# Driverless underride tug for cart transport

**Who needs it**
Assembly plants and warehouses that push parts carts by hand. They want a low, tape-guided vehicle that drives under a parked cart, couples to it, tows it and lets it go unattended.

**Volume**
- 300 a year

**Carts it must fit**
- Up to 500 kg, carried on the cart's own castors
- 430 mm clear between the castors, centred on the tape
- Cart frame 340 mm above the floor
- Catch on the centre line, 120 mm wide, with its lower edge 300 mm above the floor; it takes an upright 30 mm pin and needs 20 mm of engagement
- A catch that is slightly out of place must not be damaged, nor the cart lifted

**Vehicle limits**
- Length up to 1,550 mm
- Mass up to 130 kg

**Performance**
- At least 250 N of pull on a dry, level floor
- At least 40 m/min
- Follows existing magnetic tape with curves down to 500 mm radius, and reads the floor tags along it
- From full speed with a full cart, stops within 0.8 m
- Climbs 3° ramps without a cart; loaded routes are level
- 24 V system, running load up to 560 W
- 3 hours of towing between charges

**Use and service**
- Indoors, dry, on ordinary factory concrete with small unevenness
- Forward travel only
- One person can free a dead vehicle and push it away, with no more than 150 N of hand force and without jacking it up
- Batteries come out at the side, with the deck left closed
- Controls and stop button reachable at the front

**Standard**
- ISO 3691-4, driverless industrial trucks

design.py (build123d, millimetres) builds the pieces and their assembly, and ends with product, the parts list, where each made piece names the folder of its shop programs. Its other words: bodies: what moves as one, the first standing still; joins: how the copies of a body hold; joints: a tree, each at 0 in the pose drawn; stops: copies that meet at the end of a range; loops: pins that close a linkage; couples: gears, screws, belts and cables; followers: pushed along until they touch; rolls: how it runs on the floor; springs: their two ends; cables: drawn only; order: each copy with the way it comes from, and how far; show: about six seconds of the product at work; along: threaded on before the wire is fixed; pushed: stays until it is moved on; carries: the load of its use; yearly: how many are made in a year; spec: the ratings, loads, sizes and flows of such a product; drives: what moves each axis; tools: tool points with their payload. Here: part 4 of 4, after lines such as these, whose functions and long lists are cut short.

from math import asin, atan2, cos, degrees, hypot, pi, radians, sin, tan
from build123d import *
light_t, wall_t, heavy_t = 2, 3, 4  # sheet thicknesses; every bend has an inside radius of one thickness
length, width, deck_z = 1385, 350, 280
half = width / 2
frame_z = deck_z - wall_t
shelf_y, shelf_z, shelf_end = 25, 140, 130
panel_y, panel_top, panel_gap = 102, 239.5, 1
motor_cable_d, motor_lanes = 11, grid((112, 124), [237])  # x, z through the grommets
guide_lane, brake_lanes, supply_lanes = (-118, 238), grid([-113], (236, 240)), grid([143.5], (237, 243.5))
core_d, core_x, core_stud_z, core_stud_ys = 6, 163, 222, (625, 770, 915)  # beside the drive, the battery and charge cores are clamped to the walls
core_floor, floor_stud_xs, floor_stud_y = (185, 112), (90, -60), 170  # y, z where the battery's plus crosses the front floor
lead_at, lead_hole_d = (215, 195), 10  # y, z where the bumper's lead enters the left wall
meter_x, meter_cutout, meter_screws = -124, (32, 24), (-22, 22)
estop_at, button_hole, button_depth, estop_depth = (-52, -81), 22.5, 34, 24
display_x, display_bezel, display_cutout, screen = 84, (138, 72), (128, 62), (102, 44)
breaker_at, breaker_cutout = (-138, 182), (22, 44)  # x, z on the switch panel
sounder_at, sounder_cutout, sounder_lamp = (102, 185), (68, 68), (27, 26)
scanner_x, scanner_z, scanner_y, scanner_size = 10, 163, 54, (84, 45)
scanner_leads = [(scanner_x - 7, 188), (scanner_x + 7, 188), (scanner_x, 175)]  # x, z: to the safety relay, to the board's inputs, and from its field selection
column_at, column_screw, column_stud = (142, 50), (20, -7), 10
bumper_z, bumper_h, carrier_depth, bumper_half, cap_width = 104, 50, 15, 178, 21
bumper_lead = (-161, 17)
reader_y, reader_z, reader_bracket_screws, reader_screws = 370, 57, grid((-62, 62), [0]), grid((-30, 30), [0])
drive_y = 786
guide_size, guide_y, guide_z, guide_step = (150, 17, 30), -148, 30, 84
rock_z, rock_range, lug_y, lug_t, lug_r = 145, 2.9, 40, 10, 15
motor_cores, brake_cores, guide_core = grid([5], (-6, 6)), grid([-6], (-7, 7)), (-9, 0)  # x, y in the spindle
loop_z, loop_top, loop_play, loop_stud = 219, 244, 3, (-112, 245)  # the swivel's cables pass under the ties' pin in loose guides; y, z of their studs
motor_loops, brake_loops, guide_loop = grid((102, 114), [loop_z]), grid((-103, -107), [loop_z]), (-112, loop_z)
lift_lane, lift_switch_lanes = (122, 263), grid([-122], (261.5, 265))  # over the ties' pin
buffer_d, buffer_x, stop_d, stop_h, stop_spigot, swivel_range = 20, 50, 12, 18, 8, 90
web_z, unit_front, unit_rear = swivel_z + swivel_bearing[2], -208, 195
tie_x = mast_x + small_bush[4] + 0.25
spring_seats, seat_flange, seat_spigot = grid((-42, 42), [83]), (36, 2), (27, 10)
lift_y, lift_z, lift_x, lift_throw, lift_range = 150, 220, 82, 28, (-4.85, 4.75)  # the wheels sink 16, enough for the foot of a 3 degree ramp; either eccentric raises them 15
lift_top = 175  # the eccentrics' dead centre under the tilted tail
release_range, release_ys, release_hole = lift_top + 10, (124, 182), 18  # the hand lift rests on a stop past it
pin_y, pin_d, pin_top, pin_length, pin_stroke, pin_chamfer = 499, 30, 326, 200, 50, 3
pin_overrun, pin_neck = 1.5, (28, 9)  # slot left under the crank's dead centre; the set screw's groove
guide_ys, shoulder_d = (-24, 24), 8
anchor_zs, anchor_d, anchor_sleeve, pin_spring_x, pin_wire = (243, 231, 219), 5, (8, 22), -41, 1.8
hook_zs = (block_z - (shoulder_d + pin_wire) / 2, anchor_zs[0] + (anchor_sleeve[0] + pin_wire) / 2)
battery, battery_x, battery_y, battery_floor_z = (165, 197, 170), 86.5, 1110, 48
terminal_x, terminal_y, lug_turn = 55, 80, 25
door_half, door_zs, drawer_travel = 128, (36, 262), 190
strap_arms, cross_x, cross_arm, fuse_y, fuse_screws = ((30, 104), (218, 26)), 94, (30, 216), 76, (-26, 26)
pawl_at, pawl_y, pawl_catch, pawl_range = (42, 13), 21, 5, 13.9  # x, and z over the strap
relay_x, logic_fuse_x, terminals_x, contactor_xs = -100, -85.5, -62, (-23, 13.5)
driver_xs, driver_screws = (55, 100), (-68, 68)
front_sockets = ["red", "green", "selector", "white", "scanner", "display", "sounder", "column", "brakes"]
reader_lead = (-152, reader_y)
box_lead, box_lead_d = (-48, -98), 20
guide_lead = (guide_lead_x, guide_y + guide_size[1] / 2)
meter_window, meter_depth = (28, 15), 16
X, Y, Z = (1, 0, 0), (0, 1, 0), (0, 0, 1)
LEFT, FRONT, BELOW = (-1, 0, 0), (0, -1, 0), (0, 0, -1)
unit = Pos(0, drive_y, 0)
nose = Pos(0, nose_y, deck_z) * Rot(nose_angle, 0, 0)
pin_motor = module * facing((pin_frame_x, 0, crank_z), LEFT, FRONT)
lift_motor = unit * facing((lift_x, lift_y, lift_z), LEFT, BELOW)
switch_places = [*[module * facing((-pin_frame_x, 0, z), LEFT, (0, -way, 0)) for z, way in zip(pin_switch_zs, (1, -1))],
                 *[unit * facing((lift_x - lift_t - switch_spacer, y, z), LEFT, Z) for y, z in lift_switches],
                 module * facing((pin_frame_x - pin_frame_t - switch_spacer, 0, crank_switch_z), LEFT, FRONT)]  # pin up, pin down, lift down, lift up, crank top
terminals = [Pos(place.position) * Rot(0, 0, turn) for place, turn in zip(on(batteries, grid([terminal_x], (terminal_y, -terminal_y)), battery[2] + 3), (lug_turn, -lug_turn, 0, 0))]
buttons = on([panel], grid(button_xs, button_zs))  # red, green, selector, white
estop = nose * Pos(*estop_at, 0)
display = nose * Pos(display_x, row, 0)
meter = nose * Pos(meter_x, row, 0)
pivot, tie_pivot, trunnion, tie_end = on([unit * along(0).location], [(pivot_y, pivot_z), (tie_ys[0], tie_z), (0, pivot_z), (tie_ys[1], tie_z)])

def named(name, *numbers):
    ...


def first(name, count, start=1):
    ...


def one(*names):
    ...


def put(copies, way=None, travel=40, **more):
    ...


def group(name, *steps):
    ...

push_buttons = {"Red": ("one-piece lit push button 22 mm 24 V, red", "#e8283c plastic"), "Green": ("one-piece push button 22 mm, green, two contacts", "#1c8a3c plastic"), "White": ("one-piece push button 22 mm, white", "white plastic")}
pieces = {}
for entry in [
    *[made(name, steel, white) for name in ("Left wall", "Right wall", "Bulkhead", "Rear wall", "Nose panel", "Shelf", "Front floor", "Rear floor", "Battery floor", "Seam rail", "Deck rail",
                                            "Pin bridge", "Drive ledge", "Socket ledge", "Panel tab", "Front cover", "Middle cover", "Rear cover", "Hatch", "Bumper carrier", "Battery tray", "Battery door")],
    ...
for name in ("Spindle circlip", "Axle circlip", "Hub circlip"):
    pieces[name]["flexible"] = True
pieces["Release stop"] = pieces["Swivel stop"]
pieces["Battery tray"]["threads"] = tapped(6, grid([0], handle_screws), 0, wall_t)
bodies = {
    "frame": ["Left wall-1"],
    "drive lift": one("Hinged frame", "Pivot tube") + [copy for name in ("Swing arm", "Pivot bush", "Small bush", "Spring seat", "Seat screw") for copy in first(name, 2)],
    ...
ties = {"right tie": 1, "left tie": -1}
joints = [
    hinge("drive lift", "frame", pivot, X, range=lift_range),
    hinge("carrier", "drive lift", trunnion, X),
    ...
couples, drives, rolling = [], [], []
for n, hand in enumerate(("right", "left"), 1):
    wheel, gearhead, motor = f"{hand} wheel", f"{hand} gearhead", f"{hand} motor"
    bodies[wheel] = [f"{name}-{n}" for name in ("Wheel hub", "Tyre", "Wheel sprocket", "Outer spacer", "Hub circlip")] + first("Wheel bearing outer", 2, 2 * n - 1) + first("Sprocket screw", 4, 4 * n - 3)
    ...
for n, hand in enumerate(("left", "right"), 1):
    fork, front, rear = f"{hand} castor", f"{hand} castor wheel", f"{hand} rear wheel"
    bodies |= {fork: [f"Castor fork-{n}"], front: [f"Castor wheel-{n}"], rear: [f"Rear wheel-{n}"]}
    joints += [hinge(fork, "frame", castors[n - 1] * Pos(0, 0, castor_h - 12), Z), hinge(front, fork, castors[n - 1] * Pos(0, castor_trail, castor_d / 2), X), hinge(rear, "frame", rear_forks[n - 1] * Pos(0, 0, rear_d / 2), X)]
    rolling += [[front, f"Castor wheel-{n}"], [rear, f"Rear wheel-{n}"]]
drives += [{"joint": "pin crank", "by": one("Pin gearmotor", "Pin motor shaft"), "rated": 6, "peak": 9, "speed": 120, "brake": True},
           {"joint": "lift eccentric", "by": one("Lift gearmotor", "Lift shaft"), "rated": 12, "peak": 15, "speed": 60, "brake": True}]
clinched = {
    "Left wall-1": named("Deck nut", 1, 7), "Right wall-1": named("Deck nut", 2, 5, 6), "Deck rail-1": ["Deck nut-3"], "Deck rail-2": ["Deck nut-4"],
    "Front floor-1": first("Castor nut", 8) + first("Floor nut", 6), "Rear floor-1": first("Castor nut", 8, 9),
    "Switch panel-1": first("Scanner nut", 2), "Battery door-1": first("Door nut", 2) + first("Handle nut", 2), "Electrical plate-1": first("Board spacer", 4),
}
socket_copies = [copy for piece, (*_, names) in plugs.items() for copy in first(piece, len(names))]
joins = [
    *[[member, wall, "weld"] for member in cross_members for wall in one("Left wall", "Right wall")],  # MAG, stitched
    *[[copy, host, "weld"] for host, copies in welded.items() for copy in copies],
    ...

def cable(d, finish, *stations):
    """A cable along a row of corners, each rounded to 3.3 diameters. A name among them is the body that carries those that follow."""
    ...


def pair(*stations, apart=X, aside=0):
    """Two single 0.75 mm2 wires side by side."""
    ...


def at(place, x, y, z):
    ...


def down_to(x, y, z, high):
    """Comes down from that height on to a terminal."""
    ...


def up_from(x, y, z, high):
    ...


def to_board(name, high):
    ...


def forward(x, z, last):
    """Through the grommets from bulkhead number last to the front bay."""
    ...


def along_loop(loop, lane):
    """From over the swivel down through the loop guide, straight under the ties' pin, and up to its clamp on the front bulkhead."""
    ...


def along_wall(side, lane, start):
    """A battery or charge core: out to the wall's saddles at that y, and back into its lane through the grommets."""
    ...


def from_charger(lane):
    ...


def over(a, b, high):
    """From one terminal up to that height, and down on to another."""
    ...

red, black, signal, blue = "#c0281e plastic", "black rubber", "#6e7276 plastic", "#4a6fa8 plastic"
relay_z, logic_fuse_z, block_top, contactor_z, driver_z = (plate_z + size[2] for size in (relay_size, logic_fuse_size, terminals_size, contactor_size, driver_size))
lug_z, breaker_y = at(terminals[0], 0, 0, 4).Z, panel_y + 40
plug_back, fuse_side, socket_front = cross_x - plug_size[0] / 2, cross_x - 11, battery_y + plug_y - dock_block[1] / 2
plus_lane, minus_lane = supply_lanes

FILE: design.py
# Supply rails
#   24 V battery, 40 A: two 12 V 40 Ah blocks with the main fuse in their series link > drawer plug and socket > main breaker > terminal block, on single double-insulated 6 mm2 cores.
#     The charge socket joins ahead of the breaker, on 6 mm2 too. These unswitched cores are clamped to the walls, 20 mm from the ties' pin, to the front bulkhead and to the floor.
#   24 V drive, 21 A rated: terminal block > two contactors in series > the two motor drivers, on single 4 mm2 cores. The drivers have no other supply.
#   24 V logic, 5 A: terminal block > logic fuse > controller board, safety relay and battery meter, each on a 0.75 mm2 pair. The returns pass the fuse terminal's second level. The board makes its own 5 V, 0.1 A.
#   24 V switched, 2 A: board > a contact of the safety relay > the board's H-bridges.
#   24 V brakes, 0.6 A: board > another contact of the safety relay > the board's brake output. A 24 V Zener clamp lets the brakes close within 30 ms.
# Stop circuit
#   The safety relay opens both contactors and takes the supply from brakes, pin and lift, so the brakes close whatever the board or the drivers do.
#   The emergency stop and the bumper drop it by its latching input, which only the green button resets.
#   The obstacle sensor's innermost field drops it by its other input, which resets itself when the field is clear; the board then sounds for 2 s and moves off.
#   Either reset runs through both contactors' mirror contacts: a welded one bars it.
#   The board chooses the sensor's field set at each floor tag: cart-wide when towing, body-wide when empty, turned in curves, and short and body-wide at creep speed under a cart.
#   With no line pulled, the longest and widest set holds.
#   Without power, a 10 mm key through the left wall raises the drive wheels, and the vehicle can be pushed.
# Loads and inputs
#   Drive motors: each from its driver by an 11 mm torsion cable (180 degrees a metre) of three 2.5 mm2 phases and five Hall cores.
#     All five cables through the swivel are clamped on the drive box and on the front bulkhead. Between these they twist over 550 mm, in loose nylon guides, 9 mm from the ties' pin and 10 from the top plate.
#   Brakes, 0.3 A each: a lead each from the board's brake output. Pin and lift gearmotors, 1.3 and 1.5 A, one at a time: the board's two H-bridges.
#   Sounder, signal column, the red button's lamp and the obstacle sensor's three field inputs: the board's transistors.
#   Display, guide sensor and tag reader: 24 V and the RS-485 bus from the board. Both drivers: the bus alone. Signal cables hold several cores each.
#   Five limit switches, the obstacle sensor's two outer fields, buttons, selector and the safety relay's monitor output: the board's opto-coupled 24 V inputs.
cables = [
    cable(6, red, "drawer", at(terminals[0], 18, 0, 4), at(terminals[0], 42, 0, 4), (fuse_side, battery_y + 92, lug_z + 3)),  # series link, to the fuse
    cable(6, black, "drawer", at(terminals[3], 18, 0, 4), at(terminals[3], 28, 0, 4), (fuse_side, battery_y + fuse_y, lug_z + 3)),  # and from it
    cable(6, black, "drawer", at(terminals[1], 18, 0, 4), at(terminals[1], 42, 0, 4), (plug_back, battery_y - 98, lug_z + 5)),  # minus to the plug
    cable(6, red, "drawer", at(terminals[2], 18, 0, 4), at(terminals[2], 28, 0, 4), (plug_back, battery_y - terminal_y, lug_z + 5)),  # plus to the plug
    cable(core_d, red, (plus_lane[0], socket_front, plus_lane[1]), *along_wall(1, plus_lane, 972), (plus_lane[0], 385, plus_lane[1]), (154, 215, 150), (125, *core_floor), (-85, *core_floor),
          (-133, 190, 170), (-133, breaker_y, 170)),  # socket to breaker
    cable(core_d, black, (minus_lane[0], socket_front, minus_lane[1]), *along_wall(1, minus_lane, 972), (minus_lane[0], 405, minus_lane[1]), (146, 368, 268), *down_to(-48, 367, block_top, 268)),  # socket to terminal block
    cable(core_d, red, *from_charger(plus_lane), (-plus_lane[0], 385, plus_lane[1]), (-146, 200, 170), (-143, breaker_y, 170)),  # charge socket to breaker
    cable(core_d, black, *from_charger(minus_lane), (-minus_lane[0], 405, minus_lane[1]), (-143, 366, 268), *down_to(-76, 365, block_top, 268)),  # and to terminal block
    cable(6, red, (breaker_at[0], breaker_y, 194), (breaker_at[0], 175, 194), (-140, 270, 250), *down_to(-74, 343, block_top, 250)),  # breaker to terminal block
    cable(5, red, *over((-48, 343, block_top), (-15, 336, contactor_z), 222)),  # terminal block to the first contactor
    cable(5, red, *over((-23, 372, contactor_z), (13, 372, contactor_z), 222)),  # on to the second
    *[cable(5, red, *over((20, y, contactor_z), (x, y, driver_z), high)) for x, y, high in zip(driver_xs, (336, 344), (223, 230))],  # and to the drivers
    *[cable(5, black, *over((from_x, y, block_top), (x, y, driver_z), high)) for from_x, x, y, high in zip((-50, -60), driver_xs, (353, 361), (230, 234))],  # their returns
    *pair(*over((-58, 353, block_top), (logic_fuse_x, 353, logic_fuse_z), 206), apart=Y),  # terminal block to logic fuse
    *pair(*up_from(logic_fuse_x, 322, logic_fuse_z - 21.6, 180), (logic_fuse_x, 300, 180), *to_board("supply", 180)),  # board's supply
    *pair(*over((logic_fuse_x, 370, logic_fuse_z), (-106, 366, relay_z), 240), apart=Y),  # safety relay's supply
    *pair(*up_from(logic_fuse_x, 336, logic_fuse_z, 228), (-85, 290, 228), (meter_x, 230, 228), at(meter, 0, 25, -32), at(meter, 0, 0, -32), at(meter, 0, 0, -meter_depth)),  # battery meter
    *[cable(4, signal, *over((x, y, relay_z), (to_x, y, contactor_z), high)) for x, y, high, to_x in zip((-98, -94), (375, 357), (246, 252), (-34, 4))],  # contactors' coils and mirror contacts
    cable(4, signal, *up_from(-96, 323, relay_z - 33, 216), *to_board("safety", 216)),  # monitor output, and the contacts in the switched rail and the brake rail
    cable(3, signal, at(buttons[1], -6, 0, -button_depth), at(buttons[1], -6, 0, -button_depth - 15), (-128, 215, 168), (-128, 290, 210), *down_to(-107, 323, relay_z - 33, 210)),  # reset
    cable(4, signal, *up_from(-96, 338, relay_z, 258), (estop_at[0], 230, 254), at(estop, 0, 35, 7 - estop_depth), at(estop, 0, 10, 7 - estop_depth)),  # emergency stop, two channels
    cable(3.5, black, *up_from(-106, 346, relay_z, 256), (-155, 290, 230), (-155, *lead_at), (-half - 12, *lead_at), (-half - 4, 150, 190), (-half - 3, 82, 170),
          (bumper_lead[0], 55, shelf_z + 3), *down_to(*bumper_lead, bumper_z + bumper_h / 2 - light_t, shelf_z + 5)),  # bumper
    *[cable(d, signal, (x, scanner_y + 45.4, z), (x, 150, z), *way) for d, (x, z), way in
      zip((3, 5, 4), scanner_leads, ([(-40, 190, 210), *down_to(-102, 323, relay_z - 33, 210)], to_board("scanner", scanner_leads[1][1]), [(-70, 215, 186), *to_board("fields", 186)]))],  # obstacle sensor

    *[wire for place, name in zip(buttons, front_sockets) for aside in ((-2.5, 2.5) if name == "red" else [0])  # the red button has a pair for its contact and one for its lamp
      for wire in pair(at(place, 0, 0, -button_depth), at(place, 0, 0, -button_depth - 25), *to_board(name, place.position.Z), aside=aside)],
    cable(5, signal, at(display, 0, display_cutout[1] / 2, -15), at(display, 0, 60, -15), *to_board("display", 228)),
    *pair((sounder_at[0], panel_y + 28, sounder_at[1]), (sounder_at[0], 160, sounder_at[1]), *to_board("sounder", 200)),
    cable(3, signal, (*column_at, shelf_z - column_stud), (*column_at, 116), (column_at[0], 150, 116), (60, 212, 175), *to_board("column", 180)),
    *[cable(4, signal, *up_from(x, 258, driver_z, high), *to_board(f"{hand} driver", high)) for x, hand, high in zip(driver_xs, ("right", "left"), (220, 228))],
    cable(5, signal, (-40, reader_y, reader_z - 11), (*reader_lead, reader_z - 11), (*reader_lead, 180), (-135, 292, 182), (-55, 272, 205), *to_board("reader", 205)),

    # Through the clamp on the drive box, the hollow spindle and the loop guides: drive motors, brakes and guide sensor
    *[cable(motor_cable_d, black, "rock", at(unit, core[0], way * 34.5, 85.8), at(unit, *core, 97), at(unit, *core, 140), "frame", at(unit, *core, loop_top), at(unit, loop[0], core[1], loop_top),
            *along_loop(loop, lane), *down_to(driver_x, 290, driver_z, 260)) for way, core, loop, lane, driver_x in zip((-1, 1), motor_cores, motor_loops, motor_lanes, driver_xs)],
    *[cable(3, black, "rock", at(unit, way * 40, way * 44.7, 87.5), at(unit, way * 40, way * 26, 98), at(unit, core[0], way * 24, 104), at(unit, *core, 110), at(unit, *core, 140),
            "frame", at(unit, *core, z), at(unit, loop[0], core[1], z), *along_loop(loop, (x, z)), (x - 4, 310, z + 2), *[Vector(p) + Vector(way * 2.5, 0, 0) for p in to_board("brakes", z + 2)])
      for way, core, loop, (x, z) in zip((-1, 1), brake_cores, brake_loops, brake_lanes)],
    cable(5, blue, "rock", at(unit, *guide_lead, guide_z + 40), at(unit, *guide_lead, 150), at(unit, *box_lead, 150), at(unit, *box_lead, 110), at(unit, box_lead[0], 0, 110), at(unit, *guide_core, 100), at(unit, *guide_core, 140),
          "frame", at(unit, *guide_core, 246), at(unit, guide_loop[0], 0, 246), *along_loop(guide_loop, guide_lane), (-125, 305, 264), *to_board("guide", 264)),

    cable(5, black, at(lift_motor, -10, 112, -23), at(lift_motor, -10, 130, -23), at(unit, lift_lane[0], 16, lift_lane[1]), at(unit, lift_lane[0], -175, lift_lane[1]), at(unit, 124, unit_front + 8, 257),
          forward(124, 257, 1)[1], (130, 270, 250), *to_board("lift motor", 245)),
    cable(5, black, at(pin_motor, -10, 112, -23), at(pin_motor, -10, 130, -23), *forward(114, 257, 1), (40, 340, 262), *to_board("pin motor", 255)),
    cable(3, signal, at(switch_places[0], 0, 30, 6), at(switch_places[0], 0, 80, 6), *forward(-124, 230, 1), (-126, 302, 195), *to_board("pin up", 175)),
    cable(3, signal, at(switch_places[1], 0, 30, 6), at(switch_places[1], 0, 42, 6), (-100, pin_y, 36), (-100, pin_y, 228), *forward(-132, 230, 1), (-132, 302, 203), *to_board("pin down", 200)),
    *[cable(3, signal, at(place, 6, 25, 6), at(place, 17.5, 25, 6), (x, at(place, 0, 25, 0).Y, z), at(unit, x, -175, z), at(unit, -125, unit_front + 8, z - 6), (-125, 385, z - 6), (-132, 310, high), *to_board(name, high))
      for place, (x, z), high, name in zip(switch_places[2:], lift_switch_lanes, (222, 233), ("lift down", "lift up"))],
    cable(3, signal, at(switch_places[4], 0, 30, 6), at(switch_places[4], 0, 41.5, 6), at(switch_places[4], 54, 41.5, 6), (134, pin_y - 54, 228), (134, 398, 228), (125, 322, 212), (-25, 316, 210), *to_board("crank top", 200)),
]

outward = {1: X, 2: LEFT}
nose_out, nose_in = nose.z_axis.direction, -nose.z_axis.direction


def wheel_steps(n):
    """A wheel with its bearings and sprocket; 1 is the right one."""
    out, inward, a, b = outward[n], outward[3 - n], 2 * n - 1, 2 * n
    return [group(f"wheel {n}", put(f"Wheel hub-{n}"), put(f"Tyre-{n}", out, 50), put([f"Wheel bearing outer-{a}", f"Wheel bearing inner-{a}"], out),
                  put([f"Outer spacer-{n}", f"Inner spacer-{n}"], out), put([f"Wheel bearing outer-{b}", f"Wheel bearing inner-{b}"], out), put(f"Hub circlip-{n}", out),
                  put(f"Wheel sprocket-{n}", inward), put(first("Sprocket screw", 4, 4 * n - 3), inward)),
            put(f"@wheel {n}", out, 70), put(f"Axle circlip-{n}", out), put(f"Chain-{n}", in_place="threaded"),
            put(f"Chain guard-{n}", BELOW, 120), put(first("Guard screw", 2, 2 * n - 1), out, 80),
            put(f"Chain lid-{n}", Z), put(first("Lid screw", 2, 2 * n - 1), Z)]


def motor_steps(n):
    out, set_screw_way = outward[n], (Y, FRONT)[n - 1]
    return [put(f"Axle keeper-{n}", Z), put(first("Keeper screw", 2, 2 * n - 1), out),
            put([f"{name}-{n}" for name in ("Gearhead", "Gearhead shaft", "Drive motor", "Motor rotor", "Motor brake")], BELOW, 110),
            put(first("Gearhead washer", 4, 4 * n - 3), out), put(first("Gearhead bolt", 4, 4 * n - 3), out),
            put(f"Motor key-{n}", set_screw_way, 10), group(f"sprocket {n}", put(f"Motor sprocket-{n}"), put(f"Sprocket set screw-{n}", set_screw_way)), put(f"@sprocket {n}", out)]


def crank_group(n, copy, way, *more):
    return group(f"crank {n}", put(copy), put([f"Follower stud-{n}", f"Follower roller-{n}"], outward[way]), put(f"Follower nut-{n}", outward[3 - way]), *more)


def switch_steps(n):
    """A limit switch on its two spacers."""
    k = 2 * n - 5
    return [put(first("Switch spacer", 2, k), LEFT, 15), put(f"Limit switch-{n}", LEFT, 20), put(first("Long switch screw", 2, k), LEFT, 30)]


def tie_steps(n):
    out, inward = outward[n], outward[3 - n]
    return [put(f"Trunnion screw-{n}", out), group(f"tie {n}", put(f"Tie-{n}"), put([f"Pivot bush-{n + 2}", f"Small bush-{n + 2}"], inward)), put(f"@tie {n}", out),
            put(f"Tie screw-{n}", out), put(f"Tie nut-{n}", inward, 20)]


# Every screw and stud of the drive unit, the pin module, the castors and the ballast is set with thread locker. The chains are joined and tensioned on the bench, before their guards go on.
order = [
    put("Left wall-1"), put(["Weld nut-1", *clinched["Left wall-1"]], BELOW), put([*first("Drive ledge", 2), "Panel tab-1", *named("Weld stud", 4, 5)], X),
    put(first("Bulkhead", 3), X), put(one("Shelf", "Rear wall", "Battery floor"), X),
    group("front floor", put("Front floor-1"), put(first("Castor nut", 8) + first("Floor nut", 2, 5) + named("Weld stud", 6, 7), Z), put(first("Floor nut", 4), BELOW)), put("@front floor", X),
    group("rear floor", put("Rear floor-1"), put(clinched["Rear floor-1"], Z)), put("@rear floor", X),
    group("right wall", put("Right wall-1"), put(["Weld nut-2", *clinched["Right wall-1"]], BELOW), put([*first("Drive ledge", 2, 3), "Panel tab-2", "Socket ledge-1", *first("Weld stud", 3)], LEFT)), put("@right wall", X, 60),
    put("Pin bridge-1", Z), put("Seam rail-1", Z), put("Nose panel-1", Z),
    *[step for n in (1, 2) for step in (group(f"deck rail {n}", put(f"Deck rail-{n}"), put(clinched[f"Deck rail-{n}"], BELOW)), put(f"@deck rail {n}", Z))],
    put(first("Bulkhead grommet", 6), Y, 15), put("Small grommet-1", LEFT, 15), put("Small grommet-2", BELOW, 15),
    *[put(clamp, path=[(0, -40, 0), (inward, 0, 0), (0, 0, 120)]) for clamp, inward in zip(one("Guide cable clamp", "Motor cable clamp"), (30, -30))], put(first("Clamp screw", 2), FRONT),
    put(first("Wall saddle", 3), LEFT), put(first("Saddle nut", 3), LEFT), put(named("Wall saddle", 4, 5), X), put(named("Saddle nut", 4, 5), X), put(first("Floor saddle", 2), Z), put(named("Saddle nut", 6, 7), Z),
    put("Charge socket-1", LEFT), put(first("Socket screw", 2), LEFT), put(first("Glide strip", 2), Z, 15),
    put(first("Socket mount", 4), LEFT), put("Battery socket-1", LEFT), put(first("Dock screw", 4), LEFT),
    put("Bumper carrier-1", FRONT), put("Bumper strip-1", FRONT), put(first("Bumper screw", 4), Y),

    *[put([f"{name}-{n}" for name in ("Castor plate", "Castor fork", "Castor wheel")], BELOW, 110) for n in (1, 2)],
    *[put([f"Rear fork-{n}", f"Rear wheel-{n}"], BELOW, 130) for n in (1, 2)], put(first("Castor screw", 16), BELOW, 110),
    put("Ballast-1", BELOW, 110), put(first("Ballast screw", 4), Z, 160),
    group("tag reader", put("Reader bracket-1"), put("Tag reader-1", BELOW), put(first("Reader screw", 2), BELOW), put(first("Reader nut", 2), Z)),
    put("@tag reader", BELOW, 80), put(first("Reader bracket screw", 2), BELOW, 80),

    group("drive unit",
          group("drive box", put("Drive box-1"), put(first("Rock lug", 2), Z), put("Box grommet-1", BELOW, 15), put("Small bush-5", Y, 15), put("Small bush-6", FRONT, 15),
                put(one("Swivel clamp", "Swivel clamp insert"), BELOW, 20), put(first("Swivel clamp screw", 2), BELOW), put("Axle-1", X, 230),
                *motor_steps(1), *motor_steps(2), *wheel_steps(1), *wheel_steps(2),
                put("Guide bracket-1", FRONT), put(first("Guide bracket screw", 2), FRONT), put("Guide grommet-1", Z, 15), put("Guide sensor-1", BELOW, 50), put(first("Guide screw", 2), FRONT)),
          put("@drive box"), put("Swivel spindle-1", Z), put("Rock pin-1", FRONT), put("Rock pin-2", Y),
          group("swivel bearing", put("Swivel housing-1"), put(one("Swivel bearing outer", "Swivel bearing inner"), Z)), put("@swivel bearing", Z), put("Spindle circlip-1", Z),
          group("swivel plate", put("Swivel plate-1"), put(first("Swivel stop", 2), Z), put(first("Swivel buffer", 2), Z)), put("@swivel plate", Z), put(first("Housing screw", 4), Z, 80),
          group("stop arm", put("Stop arm-1"), put("Swivel grommet-1", BELOW, 15)), put("@stop arm", Z, 80), put(first("Arm screw", 4), Z),
          group("hinged frame", put("Hinged frame-1"), put("Swing arm-1", X), put("Swing arm-2", LEFT), put("Pivot tube-1", X, 220), put("Pivot bush-1", LEFT), put("Pivot bush-2", X),
                put("Small bush-1", LEFT, 15), put("Small bush-2", X, 15), put(first("Spring seat", 2), Z), put(first("Seat screw", 2), BELOW)),
          put("@hinged frame", Z, 110), *tie_steps(1), *tie_steps(2), put(first("Drive spring", 2), Z),
          group("top plate", put("Top plate-1"), group("hand lift", put("Release bracket-1"), put(first("Release stop", 2), X)), put("@hand lift", BELOW, 100), put("Weld stud-8", LEFT), put("Weld stud-9", X),
                put(named("Spring seat", 3, 4), BELOW), put(named("Seat screw", 3, 4), Z), put(named("Small bush", 7, 8), LEFT, 15),
                put("Right loop guide-1", LEFT), put("Saddle nut-8", LEFT), put("Left loop guide-1", X), put("Saddle nut-9", X)),
          put("@top plate", Z, 160), put(first("Pivot pin", 2), X, 290), put(first("E-clip", 4), Z, 20),
          group("lift", put("Lift bracket-1"), put(one("Lift gearmotor", "Lift shaft"), X), put(first("Gearmotor screw", 4, 5), X, 60), *switch_steps(3), *switch_steps(4),
                put("Crank key-2", Z, 10), crank_group(2, "Lift eccentric-1", 2, put("Crank set screw-2", Z)), put("@crank 2", LEFT)),
          put("@lift", Y, 170), put(first("Lift bracket screw", 2), Z),
          crank_group(3, "Lift eccentric-2", 1, put("Crank key-3", X, 15)), put("@crank 3", path=[(0, -12, 0), (0, 0, -48), (0, 14, -12), (0, 96, 0)]),
          put("Release shaft-1", LEFT, 100), put("Release clip-1", Z, 20), put("Crank set screw-3", Z, 60)),
    put("@drive unit", BELOW, 290), put(first("Wing bolt", 4), BELOW, 200),

    group("pin module", put("Pin frame-1"), put("Pin motor plate-1", X), put(first("Bridge nut", 4), BELOW),
          *switch_steps(5), group("collar", put("Pin collar-1"), put("Wiper-1", BELOW)), put("@collar", Z),
          group("pin guide", put("Pin guide-1"), put("Pin bush-1", Z), put("Pin bush-2", BELOW)), put("@pin guide", path=[(0, 0, -8), (0, -110, 0)]), put(first("Bushing screw", 4), BELOW, 230),
          put(one("Pin gearmotor", "Pin motor shaft"), X), put(first("Gearmotor screw", 4), X, 60), put("Crank key-1", BELOW, 10),
          crank_group(1, "Pin crank-1", 2, put("Crank set screw-1", BELOW)), put("@crank 1", path=[(-15, 0, 0), (0, -80, 0)]),
          *[step for n, way in ((1, FRONT), (2, Y)) for step in (group(f"spring {n}", put(f"Pin spring-{n}"), put(f"Anchor sleeve-{n}", X)), put(f"@spring {n}", way, 60))],
          put(first("Spring anchor", 2), LEFT), put("Anchor nut-1", path=[(8.5, 0, 0), (0, -60, 0)]), put("Anchor nut-2", path=[(8.5, 0, 0), (0, 60, 0)]),
          put("Pin block-1", FRONT, 90), put("Tow pin-1", Z, 170), put("Pin set screw-1", FRONT), put([*first("Shoulder screw", 2), "Flag screw-1"], LEFT, 50),
          put(first("Limit switch", 2), LEFT), put(first("Switch screw", 4), LEFT)),
    put("@pin module", BELOW, 310), put(first("Bridge screw", 4), Z),

    put(one("Display", "Display mask", "Display screen"), nose_out), put(one("Battery meter", "Meter window"), nose_out), put(first("Meter screw", 2), nose_out),
    put("Stop ring-1", nose_out), put(one("Emergency stop", "Stop mushroom"), nose_out), put("Button nut-1", nose_in),
    group("switch panel", put("Switch panel-1"), put(first("Scanner nut", 2), Y), put(first("Scanner grommet", len(scanner_leads)), Y, 15),
          put("Main breaker-1", FRONT, 50), put(one("Sounder", "Sounder lamp"), FRONT, 50),
          *[put(one(f"{colour} button", f"{colour} cap"), FRONT) for colour in push_buttons], put(one("Selector", "Selector knob"), FRONT), put(first("Button nut", 4, 2), Y),
          group("scanner", put("Scanner bracket-1"), put(one("Obstacle sensor", "Obstacle sensor lid"), Z), put(first("Scanner screw", 2), BELOW)),
          put("@scanner", FRONT), put(first("Scanner bracket screw", 2), FRONT, 60)),
    put("@switch panel", FRONT, 130), put(first("Panel screw", 4), FRONT),
    put("Signal column-1", Z), put("Column screw-1", Z), put("Column nut-1", BELOW, 70), put("Floor plug-1", BELOW, 15),

    put(first("Plate spacer", 4), Z),
    group("electrics", put("Electrical plate-1"), put(first("Board spacer", 4), BELOW), put("Switchgear rail-1", Z), put(first("Rail screw", 2), Z), put(first("Plate nut", 2), BELOW),
          put(one("Safety relay", "Terminal block", "Contactor"), Z), put(["Logic fuse-1", "Contactor-2"], Z, 120),
          group("board", put("Controller board-1"), put(socket_copies, Z)), put("@board", Z), put(first("Board screw", 4), Z),
          put(first("Motor driver", 2), Z), put(first("Driver screw", 4), Z, 100), put(first("Plate nut", 4, 3), BELOW)),
    put("@electrics", Z, 180), put(first("Plate screw", 4), Z, 180),

    group("drawer", put("Battery tray-1"), group("door", put("Battery door-1"), put(clinched["Battery door-1"], X)), put("@door", LEFT), put(first("Strap rod", 2), Z),
          put(one("Door handle", "Handle bail"), LEFT), put(first("Handle screw", 2), LEFT),
          put(first("Battery", 2), Z, 220), put("Battery strap-1", Z), put(["Door handle-2", "Handle bail-2"], Z), put(first("Strap nut", 2), Z),
          put(one("Main fuse", "Battery plug"), Z), put(first("Fuse screw", 2) + first("Plug screw", 2), Z), put(first("Cable lug", 4), Z), put(first("Terminal bolt", 4), Z), put(first("Terminal boot", 4), Z)),
    put("@drawer", LEFT, 360), put("Drawer pawl-1", Z, 60), put("Pawl screw-1", Y, 20),
    put("Latch keeper-1", Z), put("Latch keeper screw-1", Z), put(one("Door latch", "Latch hook"), Z, 90), put(first("Latch screw", 2), LEFT),

    put(one("Front cover", "Middle cover", "Rear cover", "Hatch"), Z, 60), put(first("Cover screw", 16), Z),
    group("stop rail", put("Stop rail-1"), put("Rear post-1", LEFT), put("Rear post-2", X)), put("@stop rail", Z), put(first("Post washer", 2), Z), put(first("Post bolt", 2), Z),
]

product = {
    "name": "Underride tunnel AGV",
    "yearly": 300,
    "pieces": pieces,
    "bodies": bodies,
    "joins": joins,
    "joints": joints,

    "stops": [
        {"joint": "swivel", "at": swivel_range, "between": ["Stop arm-1", "Swivel buffer-2"]},
        {"joint": "swivel", "at": -swivel_range, "between": ["Stop arm-1", "Swivel buffer-1"]},
        *[{"joint": "rock", "at": at, "between": one("Drive box", "Swivel spindle")} for at in (-rock_range, rock_range)],
        *[{"joint": "tow pin", "at": at, "between": one("Shoulder screw", "Pin frame")} for at in (-pin_stroke - pin_overrun, 0)],
        *[{"joint": "hand lift", "at": at, "between": ["Lift eccentric-2", f"Release stop-{n}"]} for n, at in enumerate((0, release_range), 1)],
        {"joint": "drawer", "at": 0, "between": one("Battery door", "Left wall")},
        {"joint": "drawer", "at": drawer_travel, "between": one("Drawer pawl", "Left wall")},
        {"joint": "drawer pawl", "at": 0, "between": one("Drawer pawl", "Battery strap")},
        {"joint": "drawer pawl", "at": pawl_range, "between": ["Drawer pawl-1", "Door handle-2"]},
    ],
    "loops": [{"between": [tie, "carrier"], "at": at(tie_end, 0, 0, side * (tie_x + lug_t / 2)), "axis": X} for tie, side in ties.items()],
    "couples": couples,
    "followers": [
        {"joint": "tow pin", "between": ["Pin block-1", "Follower roller-1"], "toward": 1},
        # The springs press the wheels on to the floor, and the frame on to a roller once that has raised it
        *[{"joint": "drive lift", "between": ["Hinged frame-1", roller], "pushed": True} for roller in named("Follower roller", 2, 3)],
    ],
    "springs": [
        *[{"copy": f"Drive spring-{n}", "from": ["drive lift", (x, drive_y + y, web_z + heavy_t + seat_flange[1])], "to": ["frame", (x, drive_y + y, frame_z - heavy_t - seat_flange[1])]}
          for n, (x, y) in enumerate(spring_seats, 1)],
        *[{"copy": f"Pin spring-{n}", "from": ["tow pin", (pin_spring_x, pin_y + y, hook_zs[0])], "to": ["frame", (pin_spring_x, pin_y + y, hook_zs[1])]} for n, y in enumerate(guide_ys, 1)],
    ],
    "drives": drives,
    "tools": [{"on": "Tow pin-1", "at": (0, pin_y, pin_top - 10), "payload_kg": 0}],  # it tows 500 kg on the cart's own castors; the pull on the pin stands under carries
    "carries": [{"on": ["Tow pin-1"], "newtons": 400, "way": Y}],  # on a 500 mm tape radius the cart pulls sideways, with 200 N at most before the drive slides; the vehicle bears 285 N
    "rolls": {"along": FRONT, "wheels": rolling},
    "cables": cables,
    "order": order,
    "show": [
        {"move": {"pin crank": 180}, "seconds": 1},
        {"move": {"roll": 400}, "seconds": 1.2},
        {"move": {"pin crank": 0}, "seconds": 1},
        {"move": {"roll": 800, "swivel": 45}, "seconds": 1.2},
        {"move": {"roll": 1100, "swivel": -45}, "seconds": 1},
        {"move": {"swivel": 0, "lift eccentric": 85}, "seconds": 0.5},
        {"move": {"lift eccentric": 140, "drive lift": 4.25}, "seconds": 0.3, "steady": True},
        {"move": {"lift eccentric": lift_top, "drive lift": lift_range[1]}, "seconds": 0.3, "steady": True},
    ],
    "spec": {"size": [length, None, pin_top], "grams": 126000, "volts": 24, "watts": 560},
}
